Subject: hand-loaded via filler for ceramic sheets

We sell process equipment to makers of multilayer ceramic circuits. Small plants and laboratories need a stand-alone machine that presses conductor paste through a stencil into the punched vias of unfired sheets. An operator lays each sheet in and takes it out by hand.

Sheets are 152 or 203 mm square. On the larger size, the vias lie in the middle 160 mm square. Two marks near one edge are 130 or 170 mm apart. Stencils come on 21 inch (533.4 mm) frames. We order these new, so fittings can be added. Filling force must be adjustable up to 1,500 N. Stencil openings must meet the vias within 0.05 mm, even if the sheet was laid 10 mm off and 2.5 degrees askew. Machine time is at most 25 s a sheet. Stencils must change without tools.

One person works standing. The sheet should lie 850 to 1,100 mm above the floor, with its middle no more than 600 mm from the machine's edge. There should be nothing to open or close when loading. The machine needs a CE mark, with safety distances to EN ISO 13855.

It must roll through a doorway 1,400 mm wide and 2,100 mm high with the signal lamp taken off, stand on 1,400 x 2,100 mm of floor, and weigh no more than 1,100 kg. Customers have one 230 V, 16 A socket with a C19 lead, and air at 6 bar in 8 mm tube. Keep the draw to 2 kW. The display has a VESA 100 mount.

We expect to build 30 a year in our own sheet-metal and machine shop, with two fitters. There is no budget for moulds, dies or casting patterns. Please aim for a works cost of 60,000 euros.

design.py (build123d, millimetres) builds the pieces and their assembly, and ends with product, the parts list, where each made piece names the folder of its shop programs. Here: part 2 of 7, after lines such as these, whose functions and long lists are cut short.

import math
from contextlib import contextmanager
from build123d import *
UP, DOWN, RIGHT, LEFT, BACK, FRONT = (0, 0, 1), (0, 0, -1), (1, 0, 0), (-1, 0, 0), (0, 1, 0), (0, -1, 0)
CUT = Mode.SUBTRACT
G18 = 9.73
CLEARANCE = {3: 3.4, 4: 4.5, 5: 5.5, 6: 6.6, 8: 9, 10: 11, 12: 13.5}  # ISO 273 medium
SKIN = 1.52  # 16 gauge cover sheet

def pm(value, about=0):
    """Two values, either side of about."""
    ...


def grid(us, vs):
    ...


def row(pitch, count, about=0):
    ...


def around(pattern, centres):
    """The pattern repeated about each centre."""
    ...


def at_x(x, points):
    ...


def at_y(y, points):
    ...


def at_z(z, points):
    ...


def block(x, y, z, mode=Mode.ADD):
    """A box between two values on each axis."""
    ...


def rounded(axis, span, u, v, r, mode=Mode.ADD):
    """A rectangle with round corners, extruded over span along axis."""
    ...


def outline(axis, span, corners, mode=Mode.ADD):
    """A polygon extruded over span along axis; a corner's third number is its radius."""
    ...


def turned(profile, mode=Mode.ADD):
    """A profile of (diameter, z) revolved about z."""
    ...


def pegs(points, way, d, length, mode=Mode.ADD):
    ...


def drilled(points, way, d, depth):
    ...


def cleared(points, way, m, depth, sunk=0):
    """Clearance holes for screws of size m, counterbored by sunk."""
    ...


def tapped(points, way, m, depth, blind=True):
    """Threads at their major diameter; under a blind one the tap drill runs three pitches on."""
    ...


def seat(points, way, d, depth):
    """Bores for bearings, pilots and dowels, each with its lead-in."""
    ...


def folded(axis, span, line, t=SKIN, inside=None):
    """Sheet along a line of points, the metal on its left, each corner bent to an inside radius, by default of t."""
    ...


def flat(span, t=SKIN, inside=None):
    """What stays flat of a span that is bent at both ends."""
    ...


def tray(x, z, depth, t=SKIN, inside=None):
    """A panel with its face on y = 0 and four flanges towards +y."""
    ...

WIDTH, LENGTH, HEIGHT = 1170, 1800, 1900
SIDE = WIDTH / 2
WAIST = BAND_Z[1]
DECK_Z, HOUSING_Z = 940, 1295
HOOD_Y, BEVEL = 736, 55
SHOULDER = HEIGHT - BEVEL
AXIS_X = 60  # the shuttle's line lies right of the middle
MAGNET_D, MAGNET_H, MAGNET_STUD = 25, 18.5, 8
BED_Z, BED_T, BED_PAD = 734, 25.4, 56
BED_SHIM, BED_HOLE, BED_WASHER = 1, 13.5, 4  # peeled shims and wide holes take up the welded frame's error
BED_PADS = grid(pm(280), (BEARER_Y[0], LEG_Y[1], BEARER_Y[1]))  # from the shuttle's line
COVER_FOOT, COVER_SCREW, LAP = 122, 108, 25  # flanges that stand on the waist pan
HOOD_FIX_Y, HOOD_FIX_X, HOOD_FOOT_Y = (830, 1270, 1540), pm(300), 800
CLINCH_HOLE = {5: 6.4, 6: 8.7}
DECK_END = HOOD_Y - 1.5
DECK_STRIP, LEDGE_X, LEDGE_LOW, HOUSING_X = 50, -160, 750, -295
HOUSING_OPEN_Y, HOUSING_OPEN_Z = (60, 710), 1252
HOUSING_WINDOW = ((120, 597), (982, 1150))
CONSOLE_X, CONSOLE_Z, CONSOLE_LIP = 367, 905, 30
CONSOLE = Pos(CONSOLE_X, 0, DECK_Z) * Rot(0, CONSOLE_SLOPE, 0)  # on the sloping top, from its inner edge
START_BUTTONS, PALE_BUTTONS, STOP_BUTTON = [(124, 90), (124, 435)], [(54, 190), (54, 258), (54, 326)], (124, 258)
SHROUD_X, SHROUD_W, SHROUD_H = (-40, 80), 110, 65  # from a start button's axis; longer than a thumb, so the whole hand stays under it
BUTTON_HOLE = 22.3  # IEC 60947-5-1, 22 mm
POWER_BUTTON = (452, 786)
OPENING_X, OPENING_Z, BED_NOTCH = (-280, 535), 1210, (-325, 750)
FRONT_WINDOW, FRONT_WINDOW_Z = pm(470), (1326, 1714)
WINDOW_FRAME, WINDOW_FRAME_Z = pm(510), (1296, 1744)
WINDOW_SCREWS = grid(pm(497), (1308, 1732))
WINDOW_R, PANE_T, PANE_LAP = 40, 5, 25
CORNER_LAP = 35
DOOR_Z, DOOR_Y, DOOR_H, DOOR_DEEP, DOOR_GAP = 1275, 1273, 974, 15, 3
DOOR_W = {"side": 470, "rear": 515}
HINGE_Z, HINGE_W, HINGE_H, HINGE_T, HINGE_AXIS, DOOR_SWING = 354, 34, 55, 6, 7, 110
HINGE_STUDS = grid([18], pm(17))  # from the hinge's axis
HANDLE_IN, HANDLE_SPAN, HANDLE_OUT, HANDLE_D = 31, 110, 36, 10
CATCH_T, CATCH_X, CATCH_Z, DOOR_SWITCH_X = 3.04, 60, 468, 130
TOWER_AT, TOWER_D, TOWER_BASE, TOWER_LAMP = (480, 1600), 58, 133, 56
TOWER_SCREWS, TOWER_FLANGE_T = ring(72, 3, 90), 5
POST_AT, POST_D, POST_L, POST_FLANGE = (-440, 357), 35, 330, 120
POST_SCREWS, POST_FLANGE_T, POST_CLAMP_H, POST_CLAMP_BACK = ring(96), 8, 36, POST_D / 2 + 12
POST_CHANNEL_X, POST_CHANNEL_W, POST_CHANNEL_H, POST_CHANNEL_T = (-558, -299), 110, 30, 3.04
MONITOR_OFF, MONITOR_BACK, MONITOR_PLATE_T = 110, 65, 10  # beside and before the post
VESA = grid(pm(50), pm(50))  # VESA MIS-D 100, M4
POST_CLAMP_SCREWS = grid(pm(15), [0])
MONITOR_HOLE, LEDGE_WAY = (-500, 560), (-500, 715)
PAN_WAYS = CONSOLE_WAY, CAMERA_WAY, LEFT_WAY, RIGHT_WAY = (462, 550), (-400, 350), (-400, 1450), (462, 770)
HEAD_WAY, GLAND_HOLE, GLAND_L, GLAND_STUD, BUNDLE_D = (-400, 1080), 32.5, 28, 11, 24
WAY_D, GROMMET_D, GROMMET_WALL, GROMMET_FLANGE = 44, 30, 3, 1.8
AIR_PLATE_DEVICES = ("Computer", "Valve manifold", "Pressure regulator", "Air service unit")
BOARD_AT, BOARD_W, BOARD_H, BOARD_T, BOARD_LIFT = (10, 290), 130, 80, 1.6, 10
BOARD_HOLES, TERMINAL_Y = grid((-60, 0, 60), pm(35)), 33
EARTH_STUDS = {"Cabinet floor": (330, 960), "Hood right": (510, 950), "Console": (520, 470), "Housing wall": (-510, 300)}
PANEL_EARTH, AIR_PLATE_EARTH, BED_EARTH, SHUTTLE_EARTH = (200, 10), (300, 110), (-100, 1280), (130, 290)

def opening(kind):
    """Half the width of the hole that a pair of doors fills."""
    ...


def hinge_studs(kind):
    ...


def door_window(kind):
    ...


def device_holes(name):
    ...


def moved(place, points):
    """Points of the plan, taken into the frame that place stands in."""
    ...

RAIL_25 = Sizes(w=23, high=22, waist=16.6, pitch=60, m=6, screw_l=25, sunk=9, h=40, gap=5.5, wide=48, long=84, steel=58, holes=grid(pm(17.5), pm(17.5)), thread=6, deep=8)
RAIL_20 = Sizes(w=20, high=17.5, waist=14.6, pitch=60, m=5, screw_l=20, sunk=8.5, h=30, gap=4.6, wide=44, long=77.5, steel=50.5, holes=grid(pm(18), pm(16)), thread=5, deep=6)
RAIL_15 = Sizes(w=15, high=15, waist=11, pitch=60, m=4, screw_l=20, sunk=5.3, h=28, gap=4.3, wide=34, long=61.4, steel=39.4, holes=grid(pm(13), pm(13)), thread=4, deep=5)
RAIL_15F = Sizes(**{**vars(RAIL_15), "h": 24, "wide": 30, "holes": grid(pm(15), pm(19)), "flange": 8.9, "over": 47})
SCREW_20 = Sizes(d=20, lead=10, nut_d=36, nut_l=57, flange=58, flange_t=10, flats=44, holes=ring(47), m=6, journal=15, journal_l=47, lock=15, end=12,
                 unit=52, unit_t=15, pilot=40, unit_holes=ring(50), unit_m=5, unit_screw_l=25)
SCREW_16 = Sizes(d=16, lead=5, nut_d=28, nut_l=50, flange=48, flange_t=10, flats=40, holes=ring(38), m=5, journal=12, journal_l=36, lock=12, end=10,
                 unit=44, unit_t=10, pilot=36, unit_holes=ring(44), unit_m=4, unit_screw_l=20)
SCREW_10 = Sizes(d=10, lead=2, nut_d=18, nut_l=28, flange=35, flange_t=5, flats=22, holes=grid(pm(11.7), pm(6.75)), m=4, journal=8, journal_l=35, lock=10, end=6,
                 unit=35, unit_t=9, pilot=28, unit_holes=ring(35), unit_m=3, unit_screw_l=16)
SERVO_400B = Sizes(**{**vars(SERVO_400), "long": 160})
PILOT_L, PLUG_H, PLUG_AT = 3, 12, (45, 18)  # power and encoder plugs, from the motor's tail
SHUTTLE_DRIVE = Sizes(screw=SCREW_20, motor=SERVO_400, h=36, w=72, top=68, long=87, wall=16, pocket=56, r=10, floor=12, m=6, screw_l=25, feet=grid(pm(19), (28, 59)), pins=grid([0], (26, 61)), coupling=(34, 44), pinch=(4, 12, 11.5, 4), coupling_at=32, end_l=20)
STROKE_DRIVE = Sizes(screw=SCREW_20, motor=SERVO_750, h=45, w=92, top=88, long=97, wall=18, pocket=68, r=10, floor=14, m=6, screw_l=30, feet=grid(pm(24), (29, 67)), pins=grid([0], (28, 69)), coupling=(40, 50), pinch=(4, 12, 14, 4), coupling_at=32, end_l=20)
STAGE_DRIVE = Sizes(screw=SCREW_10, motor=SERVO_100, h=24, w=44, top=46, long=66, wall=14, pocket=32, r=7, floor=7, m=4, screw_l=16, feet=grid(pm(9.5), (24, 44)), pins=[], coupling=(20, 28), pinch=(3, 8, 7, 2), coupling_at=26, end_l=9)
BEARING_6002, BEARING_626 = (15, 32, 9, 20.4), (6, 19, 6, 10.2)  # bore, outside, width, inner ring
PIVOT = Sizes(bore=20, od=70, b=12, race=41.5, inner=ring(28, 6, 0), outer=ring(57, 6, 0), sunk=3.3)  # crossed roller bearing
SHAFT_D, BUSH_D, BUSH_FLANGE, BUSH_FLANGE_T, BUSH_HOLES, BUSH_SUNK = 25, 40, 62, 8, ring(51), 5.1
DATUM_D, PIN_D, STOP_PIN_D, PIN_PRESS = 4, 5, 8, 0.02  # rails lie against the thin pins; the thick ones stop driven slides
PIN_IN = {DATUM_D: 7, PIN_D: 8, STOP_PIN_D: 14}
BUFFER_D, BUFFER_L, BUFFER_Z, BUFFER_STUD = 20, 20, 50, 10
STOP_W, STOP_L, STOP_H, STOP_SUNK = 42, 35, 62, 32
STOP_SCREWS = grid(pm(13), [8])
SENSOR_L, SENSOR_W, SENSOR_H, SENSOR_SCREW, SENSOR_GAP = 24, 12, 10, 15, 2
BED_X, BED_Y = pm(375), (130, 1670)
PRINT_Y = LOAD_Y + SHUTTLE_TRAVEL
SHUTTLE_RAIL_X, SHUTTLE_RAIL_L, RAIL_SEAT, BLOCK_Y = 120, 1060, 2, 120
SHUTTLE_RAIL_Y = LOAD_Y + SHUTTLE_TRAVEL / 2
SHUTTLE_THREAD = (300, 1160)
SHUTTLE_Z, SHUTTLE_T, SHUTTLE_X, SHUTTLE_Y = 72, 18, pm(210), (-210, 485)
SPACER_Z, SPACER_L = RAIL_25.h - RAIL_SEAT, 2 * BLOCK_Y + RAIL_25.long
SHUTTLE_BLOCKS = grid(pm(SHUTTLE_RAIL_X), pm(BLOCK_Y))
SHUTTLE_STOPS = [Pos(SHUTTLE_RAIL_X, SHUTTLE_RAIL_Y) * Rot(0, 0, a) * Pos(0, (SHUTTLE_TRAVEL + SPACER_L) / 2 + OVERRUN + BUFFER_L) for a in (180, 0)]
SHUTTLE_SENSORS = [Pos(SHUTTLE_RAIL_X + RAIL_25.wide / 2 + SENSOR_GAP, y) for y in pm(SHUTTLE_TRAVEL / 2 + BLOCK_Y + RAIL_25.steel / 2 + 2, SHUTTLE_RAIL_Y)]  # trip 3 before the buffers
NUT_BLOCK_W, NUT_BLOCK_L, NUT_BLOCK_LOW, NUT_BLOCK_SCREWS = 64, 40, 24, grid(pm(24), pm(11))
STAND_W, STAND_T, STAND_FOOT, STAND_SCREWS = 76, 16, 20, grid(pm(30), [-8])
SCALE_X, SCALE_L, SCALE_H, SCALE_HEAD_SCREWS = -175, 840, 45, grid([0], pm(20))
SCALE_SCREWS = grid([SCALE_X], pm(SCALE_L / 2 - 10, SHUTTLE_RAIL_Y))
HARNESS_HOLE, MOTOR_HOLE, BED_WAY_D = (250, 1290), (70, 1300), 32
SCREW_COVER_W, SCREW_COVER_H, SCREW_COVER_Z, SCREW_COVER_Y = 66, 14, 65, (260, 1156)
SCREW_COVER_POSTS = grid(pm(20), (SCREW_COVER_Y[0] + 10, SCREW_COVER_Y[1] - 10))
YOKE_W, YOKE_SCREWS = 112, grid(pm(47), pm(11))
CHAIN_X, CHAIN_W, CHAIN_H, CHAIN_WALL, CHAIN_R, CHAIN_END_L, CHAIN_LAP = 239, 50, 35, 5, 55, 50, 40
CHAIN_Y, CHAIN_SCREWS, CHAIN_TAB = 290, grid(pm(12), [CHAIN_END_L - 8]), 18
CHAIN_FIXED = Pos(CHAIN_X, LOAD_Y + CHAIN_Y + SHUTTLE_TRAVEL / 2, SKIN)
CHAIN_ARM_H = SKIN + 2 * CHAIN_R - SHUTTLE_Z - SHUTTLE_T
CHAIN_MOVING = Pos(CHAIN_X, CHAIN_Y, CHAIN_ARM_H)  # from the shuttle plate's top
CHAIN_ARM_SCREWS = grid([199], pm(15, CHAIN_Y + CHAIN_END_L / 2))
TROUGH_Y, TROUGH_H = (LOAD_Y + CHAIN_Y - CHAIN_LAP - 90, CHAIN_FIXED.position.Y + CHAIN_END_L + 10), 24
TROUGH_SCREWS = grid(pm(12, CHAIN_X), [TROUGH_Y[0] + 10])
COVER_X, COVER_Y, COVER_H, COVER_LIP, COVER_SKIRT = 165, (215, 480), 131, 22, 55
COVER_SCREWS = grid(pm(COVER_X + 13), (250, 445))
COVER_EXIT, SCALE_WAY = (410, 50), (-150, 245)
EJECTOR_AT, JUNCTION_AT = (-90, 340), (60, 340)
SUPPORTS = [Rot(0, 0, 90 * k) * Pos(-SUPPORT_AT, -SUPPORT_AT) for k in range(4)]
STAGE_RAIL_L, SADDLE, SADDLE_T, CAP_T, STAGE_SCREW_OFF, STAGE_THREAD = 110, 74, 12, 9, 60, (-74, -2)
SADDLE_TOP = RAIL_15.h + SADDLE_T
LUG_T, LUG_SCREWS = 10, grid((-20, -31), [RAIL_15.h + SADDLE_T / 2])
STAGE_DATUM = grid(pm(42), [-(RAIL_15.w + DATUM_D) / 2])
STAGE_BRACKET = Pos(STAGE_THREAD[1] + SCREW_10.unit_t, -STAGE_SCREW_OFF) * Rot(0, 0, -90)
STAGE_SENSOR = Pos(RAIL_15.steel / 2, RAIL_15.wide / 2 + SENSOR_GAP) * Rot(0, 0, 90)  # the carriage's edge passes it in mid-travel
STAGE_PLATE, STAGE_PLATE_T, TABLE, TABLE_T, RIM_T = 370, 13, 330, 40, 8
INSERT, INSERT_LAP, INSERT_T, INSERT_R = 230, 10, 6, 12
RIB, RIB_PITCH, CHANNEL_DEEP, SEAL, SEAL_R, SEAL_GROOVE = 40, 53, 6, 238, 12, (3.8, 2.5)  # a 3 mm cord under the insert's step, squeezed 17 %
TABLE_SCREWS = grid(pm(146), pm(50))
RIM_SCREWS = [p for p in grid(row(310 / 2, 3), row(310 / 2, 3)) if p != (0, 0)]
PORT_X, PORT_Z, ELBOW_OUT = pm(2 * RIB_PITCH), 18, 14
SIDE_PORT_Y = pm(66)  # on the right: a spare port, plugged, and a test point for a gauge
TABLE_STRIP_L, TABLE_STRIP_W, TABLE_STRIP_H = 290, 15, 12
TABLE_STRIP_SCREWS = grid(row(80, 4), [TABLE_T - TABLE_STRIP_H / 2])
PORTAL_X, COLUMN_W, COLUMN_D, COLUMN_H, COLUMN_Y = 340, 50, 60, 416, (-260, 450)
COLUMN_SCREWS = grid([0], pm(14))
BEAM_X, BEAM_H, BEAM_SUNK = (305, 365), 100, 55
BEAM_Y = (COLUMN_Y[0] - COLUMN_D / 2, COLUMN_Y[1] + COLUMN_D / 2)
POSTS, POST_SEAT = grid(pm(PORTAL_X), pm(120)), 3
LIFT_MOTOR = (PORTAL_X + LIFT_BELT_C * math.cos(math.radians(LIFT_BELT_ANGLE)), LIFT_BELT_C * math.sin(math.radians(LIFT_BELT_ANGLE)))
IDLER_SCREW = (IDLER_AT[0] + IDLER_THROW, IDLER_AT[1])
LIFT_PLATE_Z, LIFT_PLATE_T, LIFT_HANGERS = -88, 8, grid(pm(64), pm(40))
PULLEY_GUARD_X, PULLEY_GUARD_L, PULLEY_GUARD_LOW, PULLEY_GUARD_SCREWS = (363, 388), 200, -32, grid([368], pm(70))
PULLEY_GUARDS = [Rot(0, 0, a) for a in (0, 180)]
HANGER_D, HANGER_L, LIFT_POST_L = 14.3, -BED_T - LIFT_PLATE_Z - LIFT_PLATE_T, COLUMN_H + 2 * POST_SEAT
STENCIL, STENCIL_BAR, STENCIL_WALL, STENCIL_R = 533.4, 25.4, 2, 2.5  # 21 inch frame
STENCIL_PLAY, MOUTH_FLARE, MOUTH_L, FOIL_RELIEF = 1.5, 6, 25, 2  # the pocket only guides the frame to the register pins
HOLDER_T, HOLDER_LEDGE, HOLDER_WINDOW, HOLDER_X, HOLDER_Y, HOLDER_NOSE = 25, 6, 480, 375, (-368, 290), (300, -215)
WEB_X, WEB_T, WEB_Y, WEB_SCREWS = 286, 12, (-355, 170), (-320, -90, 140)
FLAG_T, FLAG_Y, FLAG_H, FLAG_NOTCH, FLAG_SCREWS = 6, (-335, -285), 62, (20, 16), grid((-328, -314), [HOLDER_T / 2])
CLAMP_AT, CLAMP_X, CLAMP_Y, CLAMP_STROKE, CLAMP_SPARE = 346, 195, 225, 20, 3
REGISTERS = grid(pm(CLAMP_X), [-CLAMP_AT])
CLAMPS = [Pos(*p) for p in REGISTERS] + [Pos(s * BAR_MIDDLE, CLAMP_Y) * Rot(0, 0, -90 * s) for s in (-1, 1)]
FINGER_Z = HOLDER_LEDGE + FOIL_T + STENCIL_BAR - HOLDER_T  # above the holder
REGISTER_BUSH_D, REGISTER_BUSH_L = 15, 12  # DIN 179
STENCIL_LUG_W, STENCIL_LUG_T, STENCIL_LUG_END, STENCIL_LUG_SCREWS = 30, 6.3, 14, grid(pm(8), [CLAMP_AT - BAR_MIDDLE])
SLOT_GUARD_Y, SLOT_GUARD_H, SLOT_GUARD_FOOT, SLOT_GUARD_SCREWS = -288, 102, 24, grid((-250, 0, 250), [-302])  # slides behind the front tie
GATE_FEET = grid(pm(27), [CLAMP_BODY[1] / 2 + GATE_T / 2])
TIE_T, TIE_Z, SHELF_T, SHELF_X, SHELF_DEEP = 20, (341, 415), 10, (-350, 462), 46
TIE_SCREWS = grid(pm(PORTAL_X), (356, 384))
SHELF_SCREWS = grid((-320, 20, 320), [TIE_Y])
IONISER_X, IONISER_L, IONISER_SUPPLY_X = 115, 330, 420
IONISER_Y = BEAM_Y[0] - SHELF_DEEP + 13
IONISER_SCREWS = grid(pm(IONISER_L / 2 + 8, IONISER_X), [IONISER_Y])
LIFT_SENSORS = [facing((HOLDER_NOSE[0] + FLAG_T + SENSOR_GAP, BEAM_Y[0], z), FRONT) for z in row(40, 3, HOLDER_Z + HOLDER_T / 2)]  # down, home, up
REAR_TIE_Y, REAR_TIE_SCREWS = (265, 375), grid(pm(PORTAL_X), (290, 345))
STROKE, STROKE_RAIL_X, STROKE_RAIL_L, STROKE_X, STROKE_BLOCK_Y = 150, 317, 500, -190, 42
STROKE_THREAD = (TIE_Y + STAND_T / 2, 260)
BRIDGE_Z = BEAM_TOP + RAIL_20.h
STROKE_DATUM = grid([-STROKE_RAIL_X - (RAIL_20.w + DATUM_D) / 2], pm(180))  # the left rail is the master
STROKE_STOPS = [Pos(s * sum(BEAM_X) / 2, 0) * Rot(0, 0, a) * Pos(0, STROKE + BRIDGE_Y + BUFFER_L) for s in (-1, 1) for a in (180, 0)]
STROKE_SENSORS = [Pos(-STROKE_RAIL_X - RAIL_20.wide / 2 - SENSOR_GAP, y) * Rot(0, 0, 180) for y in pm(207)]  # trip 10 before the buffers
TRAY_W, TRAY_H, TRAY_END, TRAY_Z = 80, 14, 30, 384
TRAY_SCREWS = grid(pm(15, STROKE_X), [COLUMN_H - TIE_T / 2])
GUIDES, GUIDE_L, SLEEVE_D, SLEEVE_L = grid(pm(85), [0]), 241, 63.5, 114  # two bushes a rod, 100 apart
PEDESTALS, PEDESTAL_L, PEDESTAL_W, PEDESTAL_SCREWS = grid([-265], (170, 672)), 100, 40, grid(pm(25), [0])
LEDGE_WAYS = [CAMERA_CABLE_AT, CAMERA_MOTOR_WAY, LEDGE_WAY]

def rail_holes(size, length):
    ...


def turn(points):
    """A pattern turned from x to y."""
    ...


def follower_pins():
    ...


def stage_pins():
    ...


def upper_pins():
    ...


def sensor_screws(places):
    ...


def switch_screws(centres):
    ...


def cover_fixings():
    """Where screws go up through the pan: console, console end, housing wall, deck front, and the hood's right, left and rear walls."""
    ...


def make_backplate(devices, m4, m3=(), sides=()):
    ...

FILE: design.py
def make_air_backplate():
    return make_backplate(AIR_PLATE_DEVICES, [AIR_PLATE_EARTH], around(BOARD_HOLES, [BOARD_AT]))


def make_output_board():
    with BuildPart() as board:
        block(pm(BOARD_W / 2), pm(BOARD_H / 2), (0, BOARD_T))
        drilled(at_z(0, BOARD_HOLES), UP, 3.2, BOARD_T)
    return board.part


# ---------------------------------------------------------------- deck, housing and console
def clinch_holes(piece):
    drilled(at_z(WAIST, cover_fixings()[piece]), UP, CLINCH_HOLE[6], SKIN)
    if piece in EARTH_STUDS:
        drilled(at_z(WAIST, [EARTH_STUDS[piece]]), UP, 4, SKIN)


def make_deck_front():
    right, low, high = CONSOLE_X - 1, WAIST + 2 * SKIN, DECK_Z - 2 * SKIN
    with BuildPart() as front:
        outline("y", (0, SKIN), [(-SIDE, low), (right, low), (right, high), (HOUSING_X, high), (HOUSING_X, HOUSING_Z), (-SIDE, HOUSING_Z)])
        folded("x", (COVER_FOOT + 3 - SIDE, right), [(0, WAIST + LAP), (0, WAIST), (COVER_FOOT, WAIST)])
        folded("x", (HOUSING_X + 2, right), [(DECK_STRIP, DECK_Z), (0, DECK_Z), (0, DECK_Z - LAP)])
        block((HOUSING_X, HOUSING_X + 2), (0, SKIN), (high - 2, high), CUT)  # bend relief
        clinch_holes("Deck front")
    return front.part


def make_housing_wall():
    top = HOUSING_Z - SKIN
    with BuildPart() as wall:
        folded("y", (3 * SKIN, DECK_END), [(LAP - SIDE, top), (-SIDE, top), (-SIDE, WAIST), (COVER_FOOT - SIDE, WAIST)])
        folded("z", flat((WAIST, top)), [(-SIDE, LAP), (-SIDE, SKIN), (LAP - SIDE, SKIN)])
        rounded("x", (-SIDE, SKIN - SIDE), *HOUSING_WINDOW, WINDOW_R, CUT)
        clinch_holes("Housing wall")
    return wall.part


def make_housing_top():
    with BuildPart() as top:
        folded("y", (3 * SKIN, DECK_END), [(HOUSING_X, DECK_Z), (HOUSING_X, HOUSING_Z), (-SIDE, HOUSING_Z)])
        folded("x", (LAP + 3 - SIDE, HOUSING_X - 2 * SKIN), [(LAP, HOUSING_Z), (SKIN, HOUSING_Z), (SKIN, HOUSING_Z - LAP)])
        rounded("x", (HOUSING_X - SKIN, HOUSING_X), HOUSING_OPEN_Y, (DECK_Z - LAP, HOUSING_OPEN_Z), 2, CUT)
        drilled(at_z(HOUSING_Z, around(POST_SCREWS, [POST_AT])), DOWN, 6.5, SKIN)
        drilled(at_z(HOUSING_Z, [POST_AT, MONITOR_HOLE]), DOWN, GROMMET_D, SKIN)
    return top.part


def make_post_channel():  # carries the monitor's post across the housing
    (near, far), top = pm(POST_CHANNEL_W / 2, POST_AT[1]), HOUSING_Z - SKIN
    with BuildPart() as channel:
        folded("x", POST_CHANNEL_X, [(far, top - POST_CHANNEL_H), (far, top), (near, top), (near, top - POST_CHANNEL_H)], POST_CHANNEL_T)
        drilled(at_z(top, around(POST_SCREWS, [POST_AT])), DOWN, CLINCH_HOLE[5], POST_CHANNEL_T)
        drilled(at_z(top, [POST_AT]), DOWN, GROMMET_D, POST_CHANNEL_T)
    return channel.part


def make_ledge():
    wall, top = SKIN - SIDE, (DECK_Z - SKIN, DECK_Z)
    (front_x, front_y), (rear_x, rear_y) = PEDESTALS
    with BuildPart() as ledge:
        folded("y", (DECK_STRIP, DECK_END), [(LEDGE_X, LEDGE_LOW), (LEDGE_X, DECK_Z), (wall, DECK_Z), (wall, DECK_Z - LAP)])
        rounded("z", top, pm(PEDESTAL_L / 2 + 5, front_x), pm(PEDESTAL_W / 2 + 5, front_y), 3, CUT)
        rounded("z", top, pm(PEDESTAL_L / 2 + 5, rear_x), pm(PEDESTAL_W / 2 + 5, rear_y), 3, CUT)
        block((OPENING_X[0], 0), (rear_y + PEDESTAL_W / 2 + 14, DECK_END), (LEDGE_LOW, DECK_Z), CUT)  # passes the stencil holder on its way down
        drilled(at_z(DECK_Z, LEDGE_WAYS), DOWN, GROMMET_D, SKIN)
    return ledge.part


def make_console():
    with BuildPart() as console:
        folded("y", (SKIN, DECK_END), [(SIDE - COVER_FOOT, WAIST), (SIDE, WAIST), (SIDE, CONSOLE_Z), (CONSOLE_X, DECK_Z), (CONSOLE_X, DECK_Z - CONSOLE_LIP)])
        with Locations(CONSOLE):
            drilled(at_z(0, START_BUTTONS + PALE_BUTTONS + [STOP_BUTTON]), DOWN, BUTTON_HOLE, SKIN)
        drilled(at_z(WAIST, [CONSOLE_WAY]), UP, WAY_D + 10, SKIN)
        clinch_holes("Console")
    return console.part


def make_start_shroud():  # open towards the operator only
    (back, front), half, top = SHROUD_X, SHROUD_W / 2, SHROUD_H
    with BuildPart() as shroud:
        folded("x", (back + 2 * SKIN, front), [(half, 0), (half, top), (-half, top), (-half, 0)])
        folded("y", flat(pm(half)), [(front, top), (back, top), (back, 0)])
    return shroud.part


def make_console_end():
    with BuildPart() as end:
        outline("y", (0, SKIN), [(CONSOLE_X, WAIST + 2 * SKIN), (SIDE, WAIST + 2 * SKIN), (SIDE, CONSOLE_Z, 2 * SKIN), (CONSOLE_X, DECK_Z, 2 * SKIN)])
        folded("x", (CONSOLE_X, SIDE - COVER_FOOT - 3), [(0, WAIST + LAP), (0, WAIST), (COVER_FOOT, WAIST)])
        drilled(at_y(0, [POWER_BUTTON]), BACK, BUTTON_HOLE, SKIN)
        clinch_holes("Console end")
    return end.part


# ---------------------------------------------------------------- hood, doors and windows
def hood_outline(low):
    return [(SIDE, low), (SIDE, SHOULDER), (SIDE - BEVEL, HEIGHT), (-SIDE, HEIGHT), (-SIDE, low)]


def make_hood_front():
    (left, right), (foot_x, foot_z) = OPENING_X, BED_NOTCH
    with BuildPart() as front:
        outline("y", (HOOD_Y, HOOD_Y + SKIN), hood_outline(WAIST) + [(foot_x, WAIST), (foot_x, foot_z), (left, foot_z), (left, OPENING_Z, 3), (right, OPENING_Z, 3), (right, WAIST)])
        rounded("y", (HOOD_Y, HOOD_Y + SKIN), FRONT_WINDOW, FRONT_WINDOW_Z, WINDOW_R, CUT)
        drilled(at_y(HOOD_Y, WINDOW_SCREWS), BACK, CLINCH_HOLE[5], SKIN)
    return front.part


def make_hood_side(piece, side, top):
    x, y = side * SIDE, (HOOD_Y + SKIN, LENGTH - SKIN)
    with BuildPart() as wall:
        block((x, x - side * SKIN), flat(y), (WAIST + 2 * SKIN, top))
        folded("z", (WAIST + 2 * SKIN, top - LAP - 10), [(x - side * CORNER_LAP, y[0]), (x, y[0]), (x, y[1]), (x - side * CORNER_LAP, y[1])][::side])
        folded("y", (HOOD_FOOT_Y, flat(y)[1]), [(x - side * COVER_FOOT, WAIST), (x, WAIST), (x, WAIST + LAP)][::side])
        rounded("x", (x, x - side * SKIN), pm(opening("side"), DOOR_Y), pm(DOOR_H / 2 + DOOR_GAP, DOOR_Z), 2, CUT)
        drilled(at_x(x, around(hinge_studs("side"), [(DOOR_Y, DOOR_Z)])), (-side, 0, 0), 5.5, SKIN)
        clinch_holes(piece)
    return wall.part


def make_hood_right():
    return make_hood_side("Hood right", 1, SHOULDER)


def make_hood_left():
    return make_hood_side("Hood left", -1, HEIGHT)


def make_hood_rear():
    wall = (LENGTH - SKIN, LENGTH)
    with BuildPart() as rear:
        outline("y", wall, hood_outline(WAIST + 2 * SKIN))
        folded("x", pm(SIDE - COVER_FOOT - 3), [(LENGTH - COVER_FOOT, WAIST), (LENGTH, WAIST), (LENGTH, WAIST + LAP)])
        rounded("y", wall, pm(opening("rear")), pm(DOOR_H / 2 + DOOR_GAP, DOOR_Z), 2, CUT)
        drilled(at_y(LENGTH, around(hinge_studs("rear"), [(0, DOOR_Z)])), FRONT, 5.5, SKIN)
        clinch_holes("Hood rear")
    return rear.part


def make_roof():
    x, y, crease = SIDE - SKIN, (HOOD_Y + SKIN, LENGTH - SKIN), SIDE - BEVEL
    with BuildPart() as roof:
        folded("y", flat(y), [(x, SHOULDER - LAP), (x, SHOULDER + SKIN), (crease, HEIGHT), (-x, HEIGHT), (-x, HEIGHT - LAP)])
        folded("x", flat((-x, crease)), [(y[1], HEIGHT - LAP), (y[1], HEIGHT), (y[0], HEIGHT), (y[0], HEIGHT - LAP)])
        drilled(at_z(HEIGHT, around(TOWER_SCREWS, [TOWER_AT])), DOWN, CLINCH_HOLE[5], SKIN)
        drilled(at_z(HEIGHT, [TOWER_AT]), DOWN, 16, SKIN)
    return roof.part


def make_catch_bar():  # behind the lintel, from the middle of a pair of doors
    lintel, back = DOOR_H / 2 + DOOR_GAP + 4, SKIN + MAGNET_H
    with BuildPart() as bar:
        folded("x", pm(DOOR_SWITCH_X + 35), [(SKIN, lintel + 35), (SKIN, lintel), (back, lintel), (back, CATCH_Z - 16)], CATCH_T)
        cleared(at_y(back, grid(pm(CATCH_X), [CATCH_Z])), BACK, 5, CATCH_T)
        tapped(at_y(back, switch_screws(grid(pm(DOOR_SWITCH_X), [CATCH_Z]))), BACK, 4, CATCH_T, blind=False)
    return bar.part


def door_hinge_studs():
    return [(u - DOOR_GAP / 2, z + v) for z in pm(HINGE_Z) for u, v in HINGE_STUDS]


def handle_screws(kind):
    return grid([DOOR_W[kind] - HANDLE_IN], pm(HANDLE_SPAN / 2))


def make_door(kind):
    with BuildPart() as door:
        tray((0, DOOR_W[kind]), pm(DOOR_H / 2), DOOR_DEEP)
        rounded("y", (0, SKIN), *door_window(kind), WINDOW_R, CUT)
        cleared(at_y(0, door_hinge_studs() + handle_screws(kind)), BACK, 5, SKIN)
    return door.part


def make_side_door():
    return make_door("side")


def make_rear_door():
    return make_door("rear")


def make_pane(u, v):
    with BuildPart() as pane:
        rounded("z", (0, PANE_T), (u[0] - PANE_LAP, u[1] + PANE_LAP), (v[0] - PANE_LAP, v[1] + PANE_LAP), 10)
    return pane.part


def make_side_pane():
    return make_pane(*door_window("side"))


def make_rear_pane():
    return make_pane(*door_window("rear"))


def make_housing_pane():
    return make_pane(*HOUSING_WINDOW)


def make_front_pane():
    with BuildPart() as pane:
        rounded("z", (0, PANE_T), WINDOW_FRAME, WINDOW_FRAME_Z, 3)
        drilled(at_z(0, WINDOW_SCREWS), UP, 7, PANE_T)
    return pane.part


def make_window_frame():
    with BuildPart() as frame:
        rounded("z", (0, SKIN), WINDOW_FRAME, WINDOW_FRAME_Z, 3)
        rounded("z", (0, SKIN), FRONT_WINDOW, FRONT_WINDOW_Z, WINDOW_R, CUT)
        cleared(at_z(0, WINDOW_SCREWS), UP, 5, SKIN)
    return frame.part


# ---------------------------------------------------------------- monitor stand
def make_post_flange():
    with BuildPart() as flange:
        turned([(9, 0), (POST_FLANGE, 0), (POST_FLANGE, POST_FLANGE_T - 1), (POST_FLANGE - 2, POST_FLANGE_T), (9, POST_FLANGE_T)])
        cleared(at_z(0, POST_SCREWS), UP, 5, POST_FLANGE_T)
    return flange.part


def make_monitor_post():
    with BuildPart() as post:
        turned([(0, 0), (POST_D - 1, 0), (POST_D, 0.5), (POST_D, POST_L - 1), (POST_D - 2, POST_L), (0, POST_L)])
        tapped([(0, 0, 0)], UP, 8, 20)
    return post.part


def make_post_clamp():
    reach = MONITOR_BACK - MONITOR_PLATE_T
    with BuildPart() as clamp:
        outline("z", pm(POST_CLAMP_H / 2), [(-POST_CLAMP_BACK, -27, 10), (reach, -27), (reach, 27), (-POST_CLAMP_BACK, 27, 10)])
        seat([(0, 0, POST_CLAMP_H / 2)], DOWN, POST_D + 0.1, POST_CLAMP_H)
        tapped([(-POST_CLAMP_BACK, 0, 0)], RIGHT, 8, 14, blind=False)
        tapped(at_x(reach, POST_CLAMP_SCREWS), LEFT, 6, 14)
    return clamp.part


def make_monitor_plate():
    with BuildPart() as plate:
        rounded("z", (0, MONITOR_PLATE_T), (-30, MONITOR_OFF + 62), pm(62), 10)
        cleared(at_z(MONITOR_PLATE_T, POST_CLAMP_SCREWS), DOWN, 6, MONITOR_PLATE_T, 6.5)
        cleared(at_z(0, around(VESA, [(MONITOR_OFF, 0)])), UP, 4, MONITOR_PLATE_T)
    return plate.part


# ---------------------------------------------------------------- bed and shuttle
def shuttle_rail_screws():
    return grid(pm(SHUTTLE_RAIL_X), [SHUTTLE_RAIL_Y + y for y in rail_holes(RAIL_25, SHUTTLE_RAIL_L)])


def pin_holes(points, way, d):
    seat(points, way, d - PIN_PRESS, PIN_IN[d])


def bracket_place(drive, x, thread_end):
    return Pos(x, thread_end + drive.screw.unit_t)


def column_screws():
    return around(COLUMN_SCREWS, grid(pm(PORTAL_X), COLUMN_Y))


def pedestal_screws():
    return around(PEDESTAL_SCREWS, PEDESTALS)


def make_bed():
    station = Pos(0, PRINT_Y)
    lifts = moved(station, grid(pm(PORTAL_X), [0]))
    with BuildPart() as bed:
        rounded("z", (-BED_T, 0), BED_X, BED_Y, 10)
        for x in pm(SHUTTLE_RAIL_X):  # each rail lies against the inner flank of its seat
            flank = x - math.copysign(RAIL_25.w / 2, x)
            rounded("z", (-RAIL_SEAT, 0), (flank, flank + math.copysign(26, x)), pm(SHUTTLE_RAIL_L / 2 + 10, SHUTTLE_RAIL_Y), 8.5, CUT)
        tapped(at_z(-RAIL_SEAT, shuttle_rail_screws()), DOWN, 6, 14)
        drilled(at_z(0, BED_PADS), DOWN, BED_HOLE, BED_T)
        cleared(at_z(0, moved(station, column_screws() + POSTS) + moved(Pos(-AXIS_X, 0), pedestal_screws())), DOWN, 8, BED_T)
        seat(at_z(0, moved(station, POSTS)), DOWN, SHAFT_D, POST_SEAT)
        seat(at_z(0, lifts), DOWN, SCREW_16.pilot, BED_T)
        tapped(at_z(0, around(SCREW_16.unit_holes, lifts) + SCALE_SCREWS + [p for side in PULLEY_GUARDS for p in moved(station * side, PULLEY_GUARD_SCREWS)]), DOWN, 4, 12)
        tapped(at_z(0, moved(bracket_place(SHUTTLE_DRIVE, 0, SHUTTLE_THREAD[1]), SHUTTLE_DRIVE.feet) + around(STAND_SCREWS, [(0, SHUTTLE_THREAD[0])])), DOWN, 6, 15)
        pin_holes(at_z(0, moved(bracket_place(SHUTTLE_DRIVE, 0, SHUTTLE_THREAD[1]), SHUTTLE_DRIVE.pins)), DOWN, DATUM_D)
        tapped(at_z(0, [p for stop in SHUTTLE_STOPS for p in moved(stop, STOP_SCREWS)]), DOWN, 6, 12)
        tapped(at_z(0, sensor_screws(SHUTTLE_SENSORS)), DOWN, 3, 8)
        tapped(at_z(0, moved(station, around(LIFT_HANGERS, [LIFT_MOTOR]))), DOWN, 6, BED_T, blind=False)
        tapped(at_z(0, SCREW_COVER_POSTS + TROUGH_SCREWS + moved(CHAIN_FIXED, CHAIN_SCREWS)), DOWN, 4, 12)
        seat(at_z(0, [HARNESS_HOLE, MOTOR_HOLE]), DOWN, BED_WAY_D, BED_T)
        tapped(at_z(-BED_T, moved(station, [IDLER_SCREW])), UP, 6, 12)
        tapped(at_z(-BED_T, [BED_EARTH]), UP, 4, 8)
    return bed.part


def make_pulley_guard():  # closes the gap between bed and pan beside a lift pulley
    inner, outer = PULLEY_GUARD_X
    with BuildPart() as guard:
        folded("y", pm(PULLEY_GUARD_L / 2), [(inner, 0), (outer, 0), (outer, PULLEY_GUARD_LOW)])
        cleared(at_z(0, PULLEY_GUARD_SCREWS), UP, 4, SKIN)
    return guard.part


def make_screw_cover():
    half, top = SCREW_COVER_W / 2, SCREW_COVER_Z + SKIN
    with BuildPart() as cover:
        folded("y", SCREW_COVER_Y, [(half, top - SCREW_COVER_H), (half, top), (-half, top), (-half, top - SCREW_COVER_H)])
        cleared(at_z(SCREW_COVER_Z, SCREW_COVER_POSTS), UP, 4, SKIN)
    return cover.part


def make_chain_trough():
    left, right = pm(CHAIN_W / 2 + 2 + SKIN, CHAIN_X)
    with BuildPart() as trough:
        folded("y", TROUGH_Y, [(left, TROUGH_H), (left, 0), (right, 0), (right, TROUGH_H)])
        cleared(at_z(0, TROUGH_SCREWS + moved(CHAIN_FIXED, CHAIN_SCREWS)), UP, 4, SKIN)
    return trough.part


def make_chain_arm():
    with BuildPart() as arm:
        rounded("z", (0, CHAIN_ARM_H), (COVER_X + COVER_LIP + 3, CHAIN_X + CHAIN_W / 2), (CHAIN_Y, CHAIN_Y + CHAIN_END_L), 3)
        cleared(at_z(CHAIN_ARM_H, CHAIN_ARM_SCREWS), DOWN, 5, CHAIN_ARM_H, 6)
        tapped(at_z(CHAIN_ARM_H, moved(CHAIN_MOVING, CHAIN_SCREWS)), DOWN, 4, 11)
    return arm.part


def make_drive_bracket(drive):
    """The support unit seats on y = 0, the motor on the far end; the coupling lies in the pocket."""
    screw, motor, axis = drive.screw, drive.motor, [(0, drive.h)]
    with BuildPart() as bracket:
        block(pm(drive.w / 2), (0, drive.long), (0, drive.top))
        rounded("z", (drive.floor, drive.top), pm(drive.pocket / 2), (drive.wall, drive.long - drive.wall), drive.r, CUT)
        seat(at_y(0, axis), BACK, screw.pilot, drive.wall + drive.r)
        tapped(at_y(0, around(screw.unit_holes, axis)), BACK, screw.unit_m, 2 * screw.unit_m + 2)
        seat(at_y(drive.long, axis), FRONT, motor.pilot, PILOT_L + 1)
        drilled(at_y(drive.long, axis), FRONT, max(drive.coupling[0] + 4, screw.pilot + 1), drive.wall + drive.r)  # passes the boring head
        tapped(at_y(drive.long, around(motor.holes, axis)), FRONT, motor.m, motor.m + 6)
        cleared(at_z(drive.floor, drive.feet), DOWN, drive.m, drive.floor)
        if drive.pins:
            seat(at_z(0, drive.pins), UP, DATUM_D + 0.02, drive.floor - 5)
    return bracket.part


def make_shuttle_bracket():
    return make_drive_bracket(SHUTTLE_DRIVE)


def make_stroke_bracket():
    return make_drive_bracket(STROKE_DRIVE)


def make_stage_bracket():
    return make_drive_bracket(STAGE_DRIVE)


def make_end_stand():
    """Carries a ball screw's floating bearing."""
    half, foot, top = STAND_W / 2, STAND_FOOT, SHUTTLE_DRIVE.h + 22
    with BuildPart() as stand:
        outline("y", (-STAND_T, 0), [(-half, 0), (half, 0), (half, foot), (21, foot, 3.5), (21, top, 8), (-21, top, 8), (-21, foot, 3.5), (-half, foot)])
        seat([(0, 0, SHUTTLE_DRIVE.h)], FRONT, BEARING_6002[1], STAND_T)
        cleared(at_z(foot, STAND_SCREWS), DOWN, 6, foot)
    return stand.part


def make_nut_block(rise, section, screws):
    """section: the right half of its outline, from the bottom up."""
    with BuildPart() as nut_block:
        outline("y", pm(NUT_BLOCK_L / 2), section + [(-x, *rest) for x, *rest in section[::-1]])
        seat([(0, -NUT_BLOCK_L / 2, 0)], BACK, SCREW_20.nut_d, NUT_BLOCK_L)
        tapped(at_y(-NUT_BLOCK_L / 2, SCREW_20.holes), BACK, 6, 12)
        tapped(at_z(rise, screws), DOWN, 6, 12.5)
    return nut_block.part


def make_shuttle_nut_block():  # a yoke round the screw's cover
    rise, under, (inner, outer) = SHUTTLE_Z - SHUTTLE_DRIVE.h, SCREW_COVER_Z - SHUTTLE_DRIVE.h - 3, pm(6.75, (SCREW_COVER_W - SKIN) / 2)
    floor = under - SCREW_COVER_H
    return make_nut_block(rise, [(YOKE_W / 2, -NUT_BLOCK_LOW), (YOKE_W / 2, rise), (outer, rise), (outer, floor, 6.5), (inner, floor, 6.5), (inner, under)], YOKE_SCREWS)


def make_stroke_nut_block():
    rise = BRIDGE_Z - COLUMN_H - STROKE_DRIVE.h
    return make_nut_block(rise, [(NUT_BLOCK_W / 2, -NUT_BLOCK_LOW), (NUT_BLOCK_W / 2, rise)], NUT_BLOCK_SCREWS)


def make_stop_block():
    with BuildPart() as stop:
        block(pm(STOP_W / 2), (0, STOP_L), (0, STOP_H))
        tapped([(0, 0, BUFFER_Z)], BACK, 6, BUFFER_STUD + 2)
        cleared(at_z(STOP_H, STOP_SCREWS), DOWN, 6, STOP_H, STOP_SUNK)
    return stop.part


def make_shuttle_spacer():
    with BuildPart() as spacer:
        block(pm(RAIL_25.wide / 2), pm(SPACER_L / 2), (0, SHUTTLE_Z - SPACER_Z))
        cleared(at_z(0, around(RAIL_25.holes, grid([0], pm(BLOCK_Y)))), UP, 6, SHUTTLE_Z - SPACER_Z)
    return spacer.part


def stage_rail_screws():
    return grid(rail_holes(RAIL_15, STAGE_RAIL_L), [0])


def make_shuttle_plate():
    with BuildPart() as plate:
        rounded("z", (-SHUTTLE_T, 0), SHUTTLE_X, SHUTTLE_Y, 10)
        cleared(at_z(0, around(RAIL_25.holes, SHUTTLE_BLOCKS) + YOKE_SCREWS), DOWN, 6, SHUTTLE_T, 8.5)
        cleared(at_z(0, around(SCALE_HEAD_SCREWS, [(SCALE_X, 0)])), DOWN, 4, SHUTTLE_T, 5)
        drilled(at_z(0, [SCALE_WAY]), DOWN, 15, SHUTTLE_T)
        tapped(at_z(0, CHAIN_ARM_SCREWS), DOWN, 5, 11)
        for support in SUPPORTS:
            tapped(at_z(0, moved(support, stage_rail_screws())), DOWN, 4, 12)
            pin_holes(at_z(0, moved(support, STAGE_DATUM)), DOWN, DATUM_D)
        pin_holes(at_z(0, moved(SUPPORTS[3], follower_pins())), DOWN, PIN_D)
        for support in SUPPORTS[:3]:
            pin_holes(at_z(0, moved(support, stage_pins())), DOWN, STOP_PIN_D)
            tapped(at_z(0, moved(support * STAGE_BRACKET, STAGE_DRIVE.feet)), DOWN, 4, 11)
            tapped(at_z(0, sensor_screws([support * STAGE_SENSOR])), DOWN, 3, 8)
        tapped(at_z(0, COVER_SCREWS + [SHUTTLE_EARTH] + around(device_holes("Vacuum ejector"), [EJECTOR_AT]) + around(device_holes("Junction box"), [JUNCTION_AT])), DOWN, 4, 11)
    return plate.part


def make_shuttle_cover():
    x, (front, rear), high = COVER_X, COVER_Y, COVER_H
    with BuildPart() as cover:
        folded("y", flat(COVER_Y), [(x + COVER_LIP, SKIN), (x, SKIN), (x, high), (-x, high), (-x, SKIN), (-x - COVER_LIP, SKIN)])
        folded("x", flat(pm(x)), [(rear, high - COVER_SKIRT), (rear, high), (front, high), (front, high - COVER_SKIRT)])
        cleared(at_z(0, COVER_SCREWS), UP, 4, SKIN)
        drilled(at_x(x, [COVER_EXIT]), LEFT, GLAND_HOLE, SKIN)
    return cover.part


# ---------------------------------------------------------------- alignment stage and table
def make_saddle():
    with BuildPart() as saddle:
        block(pm(SADDLE / 2), pm(SADDLE / 2), (RAIL_15.h, SADDLE_TOP))
        drilled([(0, 0, SADDLE_TOP)], DOWN, 48, 1)  # frees the pivot's inner ring
        cleared(at_z(SADDLE_TOP, RAIL_15.holes), DOWN, 4, SADDLE_T, 6.5)
        tapped(at_z(SADDLE_TOP, PIVOT.outer), DOWN, 3, SADDLE_T, blind=False)
        tapped(at_x(-SADDLE / 2, LUG_SCREWS), RIGHT, 4, 12)
    return saddle.part


def make_nut_lug():
    axis = [(-STAGE_SCREW_OFF, STAGE_DRIVE.h)]
    with BuildPart() as lug:
        rounded("x", (0, LUG_T), (-STAGE_SCREW_OFF - 19, -14), (2, SADDLE_TOP), 2)
        seat(at_x(0, axis), RIGHT, SCREW_10.nut_d, LUG_T)
        tapped(at_x(0, around(SCREW_10.holes, axis)), RIGHT, 4, LUG_T, blind=False)
        cleared(at_x(0, LUG_SCREWS), RIGHT, 4, LUG_T)
    return lug.part

def make_pivot_cap():
    with BuildPart() as cap:
        rounded("z", (1, CAP_T), pm(25), pm(25), 5)
        pegs([(0, 0, 0)], UP, 38, 1)  # stands on the inner ring only
        pegs([(0, 0, 0)], DOWN, PIVOT.bore - 0.02, 3)  # its pilot
        cleared(at_z(CAP_T, PIVOT.inner), DOWN, 3, CAP_T, 3.5)
        tapped(at_z(CAP_T, turn(RAIL_15F.holes)), DOWN, 4, CAP_T, blind=False)
    return cap.part


def make_stage_plate():
    with BuildPart() as plate:
        rounded("z", (0, STAGE_PLATE_T), pm(STAGE_PLATE / 2), pm(STAGE_PLATE / 2), 5)
        for support in SUPPORTS:
            cleared(at_z(STAGE_PLATE_T, moved(support, turn(stage_rail_screws()))), DOWN, 5, STAGE_PLATE_T, 7.5)
            pin_holes(at_z(0, moved(support, upper_pins())), UP, PIN_D)
            pin_holes(at_z(0, moved(support * Rot(0, 0, 90), STAGE_DATUM)), UP, DATUM_D)
        tapped(at_z(STAGE_PLATE_T, TABLE_SCREWS), DOWN, 6, STAGE_PLATE_T, blind=False)
        drilled(at_z(STAGE_PLATE_T, grid(PORT_X, [-TABLE / 2 - ELBOW_OUT])), DOWN, 7, STAGE_PLATE_T)  # vacuum tubes
    return plate.part


def make_vacuum_body():
    floor = TABLE_T - INSERT_T
    with BuildPart() as body:
        rounded("z", (0, TABLE_T), pm(TABLE / 2), pm(TABLE / 2), 3)
        rounded("z", (floor, TABLE_T), *[pm(INSERT / 2 + INSERT_LAP + 0.2)] * 2, INSERT_R, CUT)
        for side, mode in ((SEAL_GROOVE[0] / 2, CUT), (-SEAL_GROOVE[0] / 2, Mode.ADD)):
            rounded("z", (floor - SEAL_GROOVE[1], floor), *[pm(SEAL / 2 + side)] * 2, SEAL_R + side, mode)
        rounded("z", (floor - CHANNEL_DEEP, floor), *[pm(2.5 * RIB_PITCH - RIB / 2)] * 2, 6.5, CUT)
        for x, y in grid(row(RIB_PITCH, 4), row(RIB_PITCH, 4)):  # square ribs carry the insert
            rounded("z", (floor - CHANNEL_DEEP, floor), pm(RIB / 2, x), pm(RIB / 2, y), 3)
        tapped(at_y(-TABLE / 2, grid(PORT_X, [PORT_Z])), BACK, G18, 9)
        drilled(at_y(-TABLE / 2, grid(PORT_X, [PORT_Z])), BACK, 8.8, TABLE / 2 - 2 * RIB_PITCH + 5)
        tapped(at_x(TABLE / 2, grid(SIDE_PORT_Y, [PORT_Z])), LEFT, G18, 9)
        drilled(at_x(TABLE / 2, grid(SIDE_PORT_Y, [PORT_Z])), LEFT, 8.8, TABLE / 2 - 2 * RIB_PITCH + 5)
        drilled(at_z(floor - CHANNEL_DEEP, grid(PORT_X, [-2 * RIB_PITCH]) + grid(PORT_X[1:], SIDE_PORT_Y)), DOWN, 5.5, floor - CHANNEL_DEEP - PORT_Z)
        tapped(at_y(-TABLE / 2, TABLE_STRIP_SCREWS), BACK, 4, 8)
        cleared(at_z(TABLE_T, TABLE_SCREWS), DOWN, 6, TABLE_T, 20)
        tapped(at_z(TABLE_T, RIM_SCREWS), DOWN, 4, 10)
    return body.part


def make_table_strip():
    with BuildPart() as strip:
        block(pm(TABLE_STRIP_L / 2), (-TABLE_STRIP_W, 0), (TABLE_T - TABLE_STRIP_H, TABLE_T))
        cleared(at_y(-TABLE_STRIP_W, TABLE_STRIP_SCREWS), BACK, 4, TABLE_STRIP_W, 5)
    return strip.part


def make_table_rim():
    with BuildPart() as rim:
        rounded("z", (0, RIM_T), pm(TABLE / 2), pm(TABLE / 2), 3)
        rounded("z", (0, RIM_T), *[pm(INSERT / 2 + 0.2)] * 2, INSERT_R, CUT)
        cleared(at_z(RIM_T, RIM_SCREWS), DOWN, 4, RIM_T, 4.5)
    return rim.part


# ---------------------------------------------------------------- portal and stencil lift
def make_column(front=False):
    with BuildPart() as column:
        block(pm(COLUMN_W / 2), pm(COLUMN_D / 2), (0, COLUMN_H))
        tapped(at_z(0, COLUMN_SCREWS), UP, 8, 18)
        tapped(at_z(COLUMN_H, COLUMN_SCREWS), DOWN, 8, 18)
        if front:
            tapped(at_y(-COLUMN_D / 2, [(0, z) for x, z in TIE_SCREWS[:2]]), BACK, 8, 17)
            tapped([((place * Pos(SENSOR_SCREW, 0)).position.X - PORTAL_X, -COLUMN_D / 2, place.position.Z) for place in LIFT_SENSORS], BACK, 3, 8)
    return column.part


def make_front_column():
    return make_column(front=True)


def make_rear_column():
    return make_column()


def make_shaft(length):
    with BuildPart() as shaft:
        turned([(0, 0), (SHAFT_D - 2, 0), (SHAFT_D, 1), (SHAFT_D, length - 1), (SHAFT_D - 2, length), (0, length)])
        tapped([(0, 0, 0)], UP, 8, 20)
        tapped([(0, 0, length)], DOWN, 8, 20)
    return shaft.part


def make_lift_post():
    return make_shaft(LIFT_POST_L)


def make_guide_rod():
    return make_shaft(GUIDE_L)


def make_beam(side):
    mine = lambda points: [p for p in points if p[0] * side > 0]
    with BuildPart() as beam:
        block([side * x for x in BEAM_X], BEAM_Y, (0, BEAM_H))
        cleared(at_z(BEAM_H, mine(column_screws() + POSTS)), DOWN, 8, BEAM_H, BEAM_SUNK)
        seat(at_z(0, mine(POSTS)), UP, SHAFT_D, POST_SEAT)
        tapped(at_z(0, mine(REAR_TIE_SCREWS)), UP, 8, 18)
        tapped(at_z(BEAM_H, grid([side * STROKE_RAIL_X], rail_holes(RAIL_20, STROKE_RAIL_L))), DOWN, 5, 13)
        tapped(at_z(BEAM_H, mine([p for stop in STROKE_STOPS for p in moved(stop, STOP_SCREWS)])), DOWN, 6, 12)
        if side < 0:
            pin_holes(at_z(BEAM_H, STROKE_DATUM), DOWN, DATUM_D)
            tapped(at_z(BEAM_H, sensor_screws(STROKE_SENSORS)), DOWN, 3, 8)
    return beam.part


def make_left_beam():
    return make_beam(-1)


def make_right_beam():
    return make_beam(1)


def stroke_stand_screws():
    return around(STAND_SCREWS, [(STROKE_X, STROKE_THREAD[0])])


def make_front_tie():
    face = BEAM_Y[0] - TIE_T
    with BuildPart() as tie:
        block(pm(BEAM_X[1]), (face, BEAM_Y[0]), TIE_Z)
        cleared(at_y(face, TIE_SCREWS), BACK, 8, TIE_T)
        tapped(at_y(face, TRAY_SCREWS), BACK, 4, TIE_T, blind=False)
        tapped(at_z(TIE_Z[1], SHELF_SCREWS + stroke_stand_screws()), DOWN, 6, 13)
    return tie.part


def ioniser_supply_place():
    return Pos(IONISER_SUPPLY_X, IONISER_Y) * Rot(0, 0, 90)


def make_shelf():
    with BuildPart() as shelf:
        block(SHELF_X, (BEAM_Y[0] - SHELF_DEEP, BEAM_Y[0]), (0, SHELF_T))
        cleared(at_z(SHELF_T, SHELF_SCREWS + stroke_stand_screws()), DOWN, 6, SHELF_T)
        tapped(at_z(SHELF_T, IONISER_SCREWS + moved(ioniser_supply_place(), device_holes("Ioniser supply"))), DOWN, 4, SHELF_T, blind=False)
    return shelf.part


def make_rear_tie():
    with BuildPart() as tie:
        block(pm(BEAM_X[1]), REAR_TIE_Y, (-TIE_T, 0))
        cleared(at_z(0, REAR_TIE_SCREWS), DOWN, 8, TIE_T)
        tapped(at_z(0, moved(bracket_place(STROKE_DRIVE, STROKE_X, STROKE_THREAD[1]), STROKE_DRIVE.feet)), DOWN, 6, TIE_T, blind=False)
        pin_holes(at_z(0, moved(bracket_place(STROKE_DRIVE, STROKE_X, STROKE_THREAD[1]), STROKE_DRIVE.pins)), DOWN, DATUM_D)
        tapped(at_y(REAR_TIE_Y[0], [(x, z - COLUMN_H) for x, z in TRAY_SCREWS]), BACK, 4, 10)
    return tie.part


def make_drip_tray():
    x, y, floor = pm(TRAY_W / 2, STROKE_X), (BEAM_Y[0], REAR_TIE_Y[0]), TRAY_Z
    with BuildPart() as drip_tray:
        folded("y", flat(y), [(x[0], floor + TRAY_H), (x[0], floor), (x[1], floor), (x[1], floor + TRAY_H)])
        folded("x", flat(x), [(y[0], floor + TRAY_END), (y[0], floor), (y[1], floor), (y[1], floor + TRAY_END)])
        cleared(at_y(y[0], TRAY_SCREWS), BACK, 4, SKIN)
        cleared(at_y(y[1], TRAY_SCREWS), FRONT, 4, SKIN)
    return drip_tray.part


def make_lift_motor_plate():
    with BuildPart() as plate:
        rounded("z", (0, LIFT_PLATE_T), pm(74), pm(50), 8)
        seat([(0, 0, 0)], UP, SERVO_400B.pilot, LIFT_PLATE_T)
        tapped(at_z(0, SERVO_400B.holes), UP, 5, LIFT_PLATE_T, blind=False)
        drilled(at_z(0, LIFT_HANGERS), UP, 8.5, LIFT_PLATE_T)  # the play tightens the belt
    return plate.part


def make_hanger():
    with BuildPart() as hanger:
        turned([(CLEARANCE[6], 0), (HANGER_D - 1, 0), (HANGER_D, 0.5), (HANGER_D, HANGER_L - 0.5), (HANGER_D - 1, HANGER_L), (CLEARANCE[6], HANGER_L)])
    return hanger.part


def web_screws():
    return grid(pm(WEB_X), WEB_SCREWS)


def make_stencil_holder():
    (front, rear), (nose_x, nose_y), lifts = HOLDER_Y, HOLDER_NOSE, grid(pm(PORTAL_X), [0])
    half, pocket = [(nose_x, front, 8), (nose_x, nose_y, 10), (HOLDER_X, nose_y, 8), (HOLDER_X, rear, 8)], STENCIL / 2 + STENCIL_PLAY
    mouth = [(pocket, rear - MOUTH_L), (pocket + MOUTH_FLARE, rear), (pocket + MOUTH_FLARE, rear + 1)]
    with BuildPart() as holder:
        outline("z", (0, HOLDER_T), half + [(-x, y, r) for x, y, r in half[::-1]])
        rounded("z", (0, HOLDER_T), *[pm(HOLDER_WINDOW / 2)] * 2, 20, CUT)
        rounded("z", (HOLDER_LEDGE, HOLDER_T), pm(pocket), (-pocket, rear + 20), 10, CUT)  # the stencil slides in from behind
        outline("z", (HOLDER_LEDGE, HOLDER_T), mouth + [(-x, y) for x, y in mouth[::-1]], CUT)
        block(pm(HOLDER_WINDOW / 2), (0, rear), (HOLDER_LEDGE - FOIL_RELIEF, HOLDER_T), CUT)  # the wet foil passes clear of the rear bar
        for x in pm(STENCIL / 2 - 7):  # reliefs for its front corners
            rounded("z", (HOLDER_LEDGE, HOLDER_T), pm(14, x), pm(14, 7 - STENCIL / 2), 10, CUT)
        seat(at_z(HOLDER_T, POSTS), DOWN, BUSH_D, HOLDER_T)
        seat(at_z(HOLDER_T, REGISTERS), DOWN, REGISTER_BUSH_D - PIN_PRESS, HOLDER_T)
        tapped(at_z(HOLDER_T, around(BUSH_HOLES, POSTS) + around(SCREW_16.holes, lifts)), DOWN, 5, HOLDER_T, blind=False)
        seat(at_z(0, lifts), UP, SCREW_16.nut_d, HOLDER_T)
        cleared(at_z(0, web_screws() + [p for clamp in CLAMPS for p in moved(clamp, GATE_FEET)]), UP, 6, HOLDER_T, 7)
        tapped(at_z(HOLDER_T, SLOT_GUARD_SCREWS), DOWN, 4, 11)
        tapped(at_x(nose_x, FLAG_SCREWS), LEFT, 4, 8)
    return holder.part


def make_slot_guard():  # shuts the way to the blades between holder and front tie
    y, between_webs = SLOT_GUARD_Y, WEB_X - WEB_T / 2 - 2
    with BuildPart() as guard:
        folded("x", pm(PORTAL_X - COLUMN_W / 2 - 4), [(y - SLOT_GUARD_FOOT, 0), (y + SKIN, 0), (y + SKIN, SLOT_GUARD_H)])
        for s in (-1, 1):
            block((s * between_webs, s * PORTAL_X), pm(30, y), (0, 32), CUT)
            block(pm(STENCIL_LUG_W / 2 + 4, s * CLAMP_X), pm(30, y), (0, FINGER_Z + STENCIL_LUG_T + 3), CUT)
        cleared(at_z(0, SLOT_GUARD_SCREWS), UP, 4, SKIN)
    return guard.part


def make_lift_flag():  # its ends trip the outer switches, its notch the middle one
    (front, rear), (low, high), middle, (deep, wide) = FLAG_Y, pm(FLAG_H / 2, HOLDER_T / 2), HOLDER_T / 2, FLAG_NOTCH
    with BuildPart() as flag:
        outline("x", (0, FLAG_T), [(front, low, 3), (rear, low), (rear, middle), (rear - deep, middle, 3.5), (rear - deep, middle + wide, 3.5), (rear, middle + wide), (rear, high), (front, high, 3)])
        cleared(at_x(0, FLAG_SCREWS), RIGHT, 4, FLAG_T)
    return flag.part


def make_holder_web():
    with BuildPart() as web:
        outline("x", pm(WEB_T / 2), [(WEB_Y[0], 0), (WEB_Y[1], 0), (WEB_Y[1], 50, 5), (0, 50, 20), (WEB_Y[0], 24, 5)])
        tapped(at_z(0, grid([0], WEB_SCREWS)), UP, 6, 14)
    return web.part
